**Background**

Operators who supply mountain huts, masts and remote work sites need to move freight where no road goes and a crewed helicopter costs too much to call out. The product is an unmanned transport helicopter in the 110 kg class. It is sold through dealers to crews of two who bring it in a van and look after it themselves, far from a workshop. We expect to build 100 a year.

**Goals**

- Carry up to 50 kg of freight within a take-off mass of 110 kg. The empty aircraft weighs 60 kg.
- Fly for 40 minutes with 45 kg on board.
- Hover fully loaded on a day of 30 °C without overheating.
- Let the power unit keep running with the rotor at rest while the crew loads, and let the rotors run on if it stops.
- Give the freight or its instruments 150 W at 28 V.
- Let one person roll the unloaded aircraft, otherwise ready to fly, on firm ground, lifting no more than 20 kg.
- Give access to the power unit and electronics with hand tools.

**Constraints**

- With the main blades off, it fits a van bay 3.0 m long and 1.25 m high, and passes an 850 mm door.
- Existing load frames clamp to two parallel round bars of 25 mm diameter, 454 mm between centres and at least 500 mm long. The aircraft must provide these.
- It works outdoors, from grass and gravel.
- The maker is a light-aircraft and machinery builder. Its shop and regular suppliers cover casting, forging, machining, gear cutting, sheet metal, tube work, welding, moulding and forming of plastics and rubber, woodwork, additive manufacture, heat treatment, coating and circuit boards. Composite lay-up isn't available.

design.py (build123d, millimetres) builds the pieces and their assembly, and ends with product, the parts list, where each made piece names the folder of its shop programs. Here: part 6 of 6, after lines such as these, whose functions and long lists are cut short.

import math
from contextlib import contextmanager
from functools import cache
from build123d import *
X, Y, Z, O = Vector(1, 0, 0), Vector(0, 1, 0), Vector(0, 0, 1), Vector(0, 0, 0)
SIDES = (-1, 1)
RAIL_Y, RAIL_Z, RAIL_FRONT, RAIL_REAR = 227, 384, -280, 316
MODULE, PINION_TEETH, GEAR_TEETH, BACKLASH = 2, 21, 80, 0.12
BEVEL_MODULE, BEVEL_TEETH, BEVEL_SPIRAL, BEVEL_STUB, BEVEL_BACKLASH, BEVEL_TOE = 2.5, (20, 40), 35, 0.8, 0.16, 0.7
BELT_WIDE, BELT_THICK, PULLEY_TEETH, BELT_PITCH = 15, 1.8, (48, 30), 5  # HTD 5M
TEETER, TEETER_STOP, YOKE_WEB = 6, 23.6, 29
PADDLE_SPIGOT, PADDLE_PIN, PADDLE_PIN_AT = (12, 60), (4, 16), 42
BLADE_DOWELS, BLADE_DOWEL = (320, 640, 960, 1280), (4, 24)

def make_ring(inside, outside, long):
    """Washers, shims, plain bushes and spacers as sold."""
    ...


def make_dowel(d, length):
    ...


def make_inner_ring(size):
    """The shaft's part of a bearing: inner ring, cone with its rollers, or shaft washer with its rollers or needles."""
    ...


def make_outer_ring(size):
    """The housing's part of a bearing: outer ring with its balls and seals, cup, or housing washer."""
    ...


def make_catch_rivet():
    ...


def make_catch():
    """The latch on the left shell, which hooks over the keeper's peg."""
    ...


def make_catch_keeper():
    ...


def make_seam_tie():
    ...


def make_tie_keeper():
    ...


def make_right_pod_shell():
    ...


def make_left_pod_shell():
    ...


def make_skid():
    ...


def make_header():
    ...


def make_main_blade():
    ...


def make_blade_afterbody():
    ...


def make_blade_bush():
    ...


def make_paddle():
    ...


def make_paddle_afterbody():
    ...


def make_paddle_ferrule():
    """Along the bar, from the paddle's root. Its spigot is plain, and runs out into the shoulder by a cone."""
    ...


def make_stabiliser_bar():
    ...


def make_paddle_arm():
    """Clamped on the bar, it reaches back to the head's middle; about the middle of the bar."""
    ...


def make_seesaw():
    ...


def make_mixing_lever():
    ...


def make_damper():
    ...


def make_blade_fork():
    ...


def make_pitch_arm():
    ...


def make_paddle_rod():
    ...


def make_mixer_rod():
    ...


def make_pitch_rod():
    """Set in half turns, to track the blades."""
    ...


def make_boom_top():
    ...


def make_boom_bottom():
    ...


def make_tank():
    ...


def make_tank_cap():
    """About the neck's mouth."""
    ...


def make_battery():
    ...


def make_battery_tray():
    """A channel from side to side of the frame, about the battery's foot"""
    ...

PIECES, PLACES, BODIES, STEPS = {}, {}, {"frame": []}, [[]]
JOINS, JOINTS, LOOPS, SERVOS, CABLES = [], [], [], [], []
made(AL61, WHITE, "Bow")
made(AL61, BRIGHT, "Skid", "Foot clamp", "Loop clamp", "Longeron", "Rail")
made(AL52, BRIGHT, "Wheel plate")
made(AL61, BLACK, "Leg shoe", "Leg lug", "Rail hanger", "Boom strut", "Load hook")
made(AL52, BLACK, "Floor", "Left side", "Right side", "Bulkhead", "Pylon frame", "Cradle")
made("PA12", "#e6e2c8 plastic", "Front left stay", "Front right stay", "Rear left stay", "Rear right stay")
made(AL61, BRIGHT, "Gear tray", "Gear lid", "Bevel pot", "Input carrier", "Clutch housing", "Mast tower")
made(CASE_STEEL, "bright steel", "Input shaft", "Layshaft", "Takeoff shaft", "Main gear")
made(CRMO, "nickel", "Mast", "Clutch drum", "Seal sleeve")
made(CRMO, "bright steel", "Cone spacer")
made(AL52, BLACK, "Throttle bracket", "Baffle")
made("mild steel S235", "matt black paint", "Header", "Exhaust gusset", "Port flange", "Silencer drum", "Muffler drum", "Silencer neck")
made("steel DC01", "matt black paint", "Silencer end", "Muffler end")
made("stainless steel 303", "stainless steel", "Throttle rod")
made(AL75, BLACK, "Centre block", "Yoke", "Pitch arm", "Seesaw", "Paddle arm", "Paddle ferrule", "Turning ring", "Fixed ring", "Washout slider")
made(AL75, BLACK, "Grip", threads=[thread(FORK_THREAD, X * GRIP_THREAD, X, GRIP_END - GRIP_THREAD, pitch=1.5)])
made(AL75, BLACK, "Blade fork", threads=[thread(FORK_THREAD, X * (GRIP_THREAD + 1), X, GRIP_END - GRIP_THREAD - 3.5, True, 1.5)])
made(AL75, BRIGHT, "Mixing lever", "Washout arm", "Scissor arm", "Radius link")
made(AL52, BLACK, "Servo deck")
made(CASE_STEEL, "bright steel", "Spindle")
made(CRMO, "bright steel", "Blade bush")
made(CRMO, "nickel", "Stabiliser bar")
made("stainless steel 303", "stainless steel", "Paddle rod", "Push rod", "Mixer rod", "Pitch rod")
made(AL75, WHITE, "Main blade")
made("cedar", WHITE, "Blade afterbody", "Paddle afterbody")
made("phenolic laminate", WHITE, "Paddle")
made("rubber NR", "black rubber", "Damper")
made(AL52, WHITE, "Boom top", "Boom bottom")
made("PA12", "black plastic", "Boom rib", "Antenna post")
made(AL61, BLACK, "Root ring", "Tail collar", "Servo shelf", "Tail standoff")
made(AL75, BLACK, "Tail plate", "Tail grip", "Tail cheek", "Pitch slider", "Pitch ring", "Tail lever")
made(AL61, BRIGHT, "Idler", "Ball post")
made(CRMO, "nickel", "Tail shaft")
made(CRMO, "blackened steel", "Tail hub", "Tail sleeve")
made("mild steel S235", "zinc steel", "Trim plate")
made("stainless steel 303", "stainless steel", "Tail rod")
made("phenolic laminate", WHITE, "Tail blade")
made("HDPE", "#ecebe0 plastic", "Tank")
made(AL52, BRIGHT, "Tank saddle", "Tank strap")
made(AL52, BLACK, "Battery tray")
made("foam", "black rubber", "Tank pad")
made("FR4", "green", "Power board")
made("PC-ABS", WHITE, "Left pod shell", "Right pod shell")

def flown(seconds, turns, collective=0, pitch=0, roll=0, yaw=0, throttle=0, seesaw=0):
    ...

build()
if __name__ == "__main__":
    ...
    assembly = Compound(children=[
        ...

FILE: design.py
        *[where * make_ring(38.2, 45, 1) for where in PLACES["Peel shim 38.2x45x1"]],  # Peel shim 38.2x45x1
        *[where * make_blade_fork() for where in PLACES["Blade fork"]],  # Blade fork
        *[where * make_pitch_arm() for where in PLACES["Pitch arm"]],  # Pitch arm
        *[where * make_seesaw() for where in PLACES["Seesaw"]],  # Seesaw
        *[where * make_ring(6, 8, 10) for where in PLACES["Bush 6x8x10"]],  # Bush 6x8x10
        *[where * make_dowel(8, 55) for where in PLACES["Dowel 8x55"]],  # Dowel 8x55
        *[where * make_damper() for where in PLACES["Damper"]],  # Damper
        *[where * make_ring(10.2, 12, 190) for where in PLACES["Spacer 10.2x12x190"]],  # Spacer 10.2x12x190
        *[where * make_inner_ring("6800") for where in PLACES["Bearing 6800 inner ring"]],  # Bearing 6800 inner ring
        *[where * make_outer_ring("6800") for where in PLACES["Bearing 6800 outer ring"]],  # Bearing 6800 outer ring
        *[where * make_stabiliser_bar() for where in PLACES["Stabiliser bar"]],  # Stabiliser bar
        *[where * make_ring(10, 13, 1) for where in PLACES["Shim 10x13x1"]],  # Shim 10x13x1
        *[where * make_paddle_rod() for where in PLACES["Paddle rod"]],  # Paddle rod
        *[where * make_paddle_arm() for where in PLACES["Paddle arm"]],  # Paddle arm
        *[where * make_paddle_ferrule() for where in PLACES["Paddle ferrule"]],  # Paddle ferrule
        *[where * make_paddle() for where in PLACES["Paddle"]],  # Paddle
        *[where * make_paddle_afterbody() for where in PLACES["Paddle afterbody"]],  # Paddle afterbody
        *[where * make_dowel(*PADDLE_PIN) for where in PLACES["Dowel 4x16"]],  # Dowel 4x16
        *[where * make_mixing_lever() for where in PLACES["Mixing lever"]],  # Mixing lever
        *[where * make_pitch_rod() for where in PLACES["Pitch rod"]],  # Pitch rod
        *[where * make_mixer_rod() for where in PLACES["Mixer rod"]],  # Mixer rod
        *[where * make_battery_tray() for where in PLACES["Battery tray"]],  # Battery tray
        *[where * make_battery() for where in PLACES["Battery"]],  # Battery
        *[where * make_catch() for where in PLACES["Catch"]],  # Catch
        *[where * make_catch_keeper() for where in PLACES["Catch keeper"]],  # Catch keeper
        *[where * make_catch_rivet() for where in PLACES["Catch rivet"]],  # Catch rivet
        *[where * make_seam_tie() for where in PLACES["Seam tie"]],  # Seam tie
        *[where * make_tie_keeper() for where in PLACES["Tie keeper"]],  # Tie keeper
        *[where * make_tank_cap() for where in PLACES["Tank cap"]],  # Tank cap
        *[where * make_blade_bush() for where in PLACES["Blade bush"]],  # Blade bush
        *[where * make_skid() for where in PLACES["Skid"]],  # Skid
        *[where * make_header() for where in PLACES["Header"]],  # Header
        *[where * make_boom_bottom() for where in PLACES["Boom bottom"]],  # Boom bottom
        *[where * make_boom_top() for where in PLACES["Boom top"]],  # Boom top
        *[where * make_tank() for where in PLACES["Tank"]],  # Tank
        *[where * make_main_blade() for where in PLACES["Main blade"]],  # Main blade
        *[where * make_blade_afterbody() for where in PLACES["Blade afterbody"]],  # Blade afterbody
        *[where * make_dowel(*BLADE_DOWEL) for where in PLACES["Dowel 4x24"]],  # Dowel 4x24
        *[where * make_left_pod_shell() for where in PLACES["Left pod shell"]],  # Left pod shell
        *[where * make_right_pod_shell() for where in PLACES["Right pod shell"]],  # Right pod shell
    ])

    product = {
        "name": "Unmanned transport helicopter",
        "yearly": 100,
        "balances": True,
        "pieces": PIECES,
        "bodies": BODIES,
        "joins": JOINS,
        "joints": JOINTS,
        "stops": [{"joint": "teeter", "at": s * TEETER, "between": ["Yoke-1", "Centre block-1"]} for s in SIDES],
        "loops": LOOPS,
        "couples": [
            {"follows": "layshaft", "drive": "main rotor", "ratio": GEAR_TEETH / PINION_TEETH, "between": ["Layshaft-1", "Main gear-1"]},
            {"follows": "takeoff", "drive": "main rotor", "ratio": GEAR_TEETH / PINION_TEETH, "between": ["Takeoff shaft-1", "Main gear-1"]},
            {"follows": "input", "drive": "layshaft", "ratio": BEVEL_TEETH[1] / BEVEL_TEETH[0], "between": ["Bevel pinion-1", "Bevel wheel-1"]},
            # The centrifugal clutch as it runs, engaged: centrifugal force presses its shoes to the drum, and below 3,000 rpm they let go
            {"follows": "crank", "drive": "input", "between": ["Clutch rotor-1", "Clutch drum-1"], "friction": True, "ratio": 1},
            {"follows": "tail rotor", "drive": "takeoff", "ratio": PULLEY_TEETH[0] / PULLEY_TEETH[1], "between": ["Tail pulley-1", "Takeoff pulley-1"], "belt": "Tail belt-1"},
            {"follows": "idler", "drive": "tail rotor", "between": ["Idler-1", "Tail pulley-1"], "belt": "Tail belt-1", "crossed": True}],
        "drives": [{"joint": "main rotor", "by": ["Engine-1", "Crankshaft-1"], "rated": 180, "peak": 220, "speed": 5040}, *SERVOS],  # 22 kW, less the gears' loss and the tail's share
        "tools": [{"on": "Rail-1", "at": (0, 0, RAIL_Z), "payload_kg": 50}],
        "carries": [{"on": ["Rail-1", "Rail-2"], "newtons": 490}],
        "bends": [["Mast boot-1", "Swash ball-1"], ["Mast boot-1", "Swash socket-1"], ["Mast boot-1", "Turning ring-1"], ["Mast boot-2", "Centre block-1"]],
        # Rails. 28 V from the 500 W generator and from the battery, each through a pole of the 25 A master breaker, to the power board: fans (F1, 10 A),
        #   payload socket (F2, 7.5 A), the regulator's two feeds (F3 and F5, 15 A each), load release (F6, 2 A), radio (F8, 1 A), two 12 V converters (F4 and F9, 2 A),
        #   and through relay K1 the ignition box (F7, 3 A), with its two plug leads, its lead to the controller and the engine's loom (crank and coolant sensors,
        #   fuel valve, starter solenoid). That is 17.5 A with fans and payload at full power; the battery covers the servos' peaks, and limits its own charge.
        #   It feeds the starter by a lead of its own, behind its protection board.
        # 12 V for the flight controller alone, 0.7 A, from either of two 3 A converters through a diode. They bear 60 V, and the surge clamp holds 53.
        # 7.4 V, 25 A and 50 A peak from either side of the regulator (7.3 and 14.7 A at 28 V), by the controller's servo rail:
        #   three swashplate servos, throttle servo and tail servo, which stall at 10 A each.
        # 5 V from the controller: mast sensor, fuel level, altimeter, satellite receiver with compass.
        # The stop button and the controller's run output lie in series in K1's coil: either cuts ignition and fuel, and the servos stay live.
        # The load release is dead until the controller's drop output turns on Q3.
        "cables": CABLES,
        "spec": {"grams": 60000, "size": [None, None, 1100], "volts": 28, "watts": 490,
                 "loads": [{"on": "Centre block-1", "newtons": 1080, "way": Z}, {"on": "Tail hub-1", "newtons": 125, "way": -Y}, {"joint": "main rotor", "newton_metres": 220}],
                 "work": [{"drive": "tail servo", "by": "motor", "out": "tail pitch", "travel": 14, "newtons": 140, "rated": 4000},
                          {"drive": "throttle servo", "by": "motor", "out": "throttle", "travel": 70, "newtons": 1000, "rated": 4000}]},
        "order": STEPS[0],
        "show": [flown(1.5, 0.25, -26, yaw=18, throttle=30), flown(3, 0.75, -8, pitch=-6, roll=10, yaw=-18, throttle=-20, seesaw=-9), flown(1.5, 1)],
    }
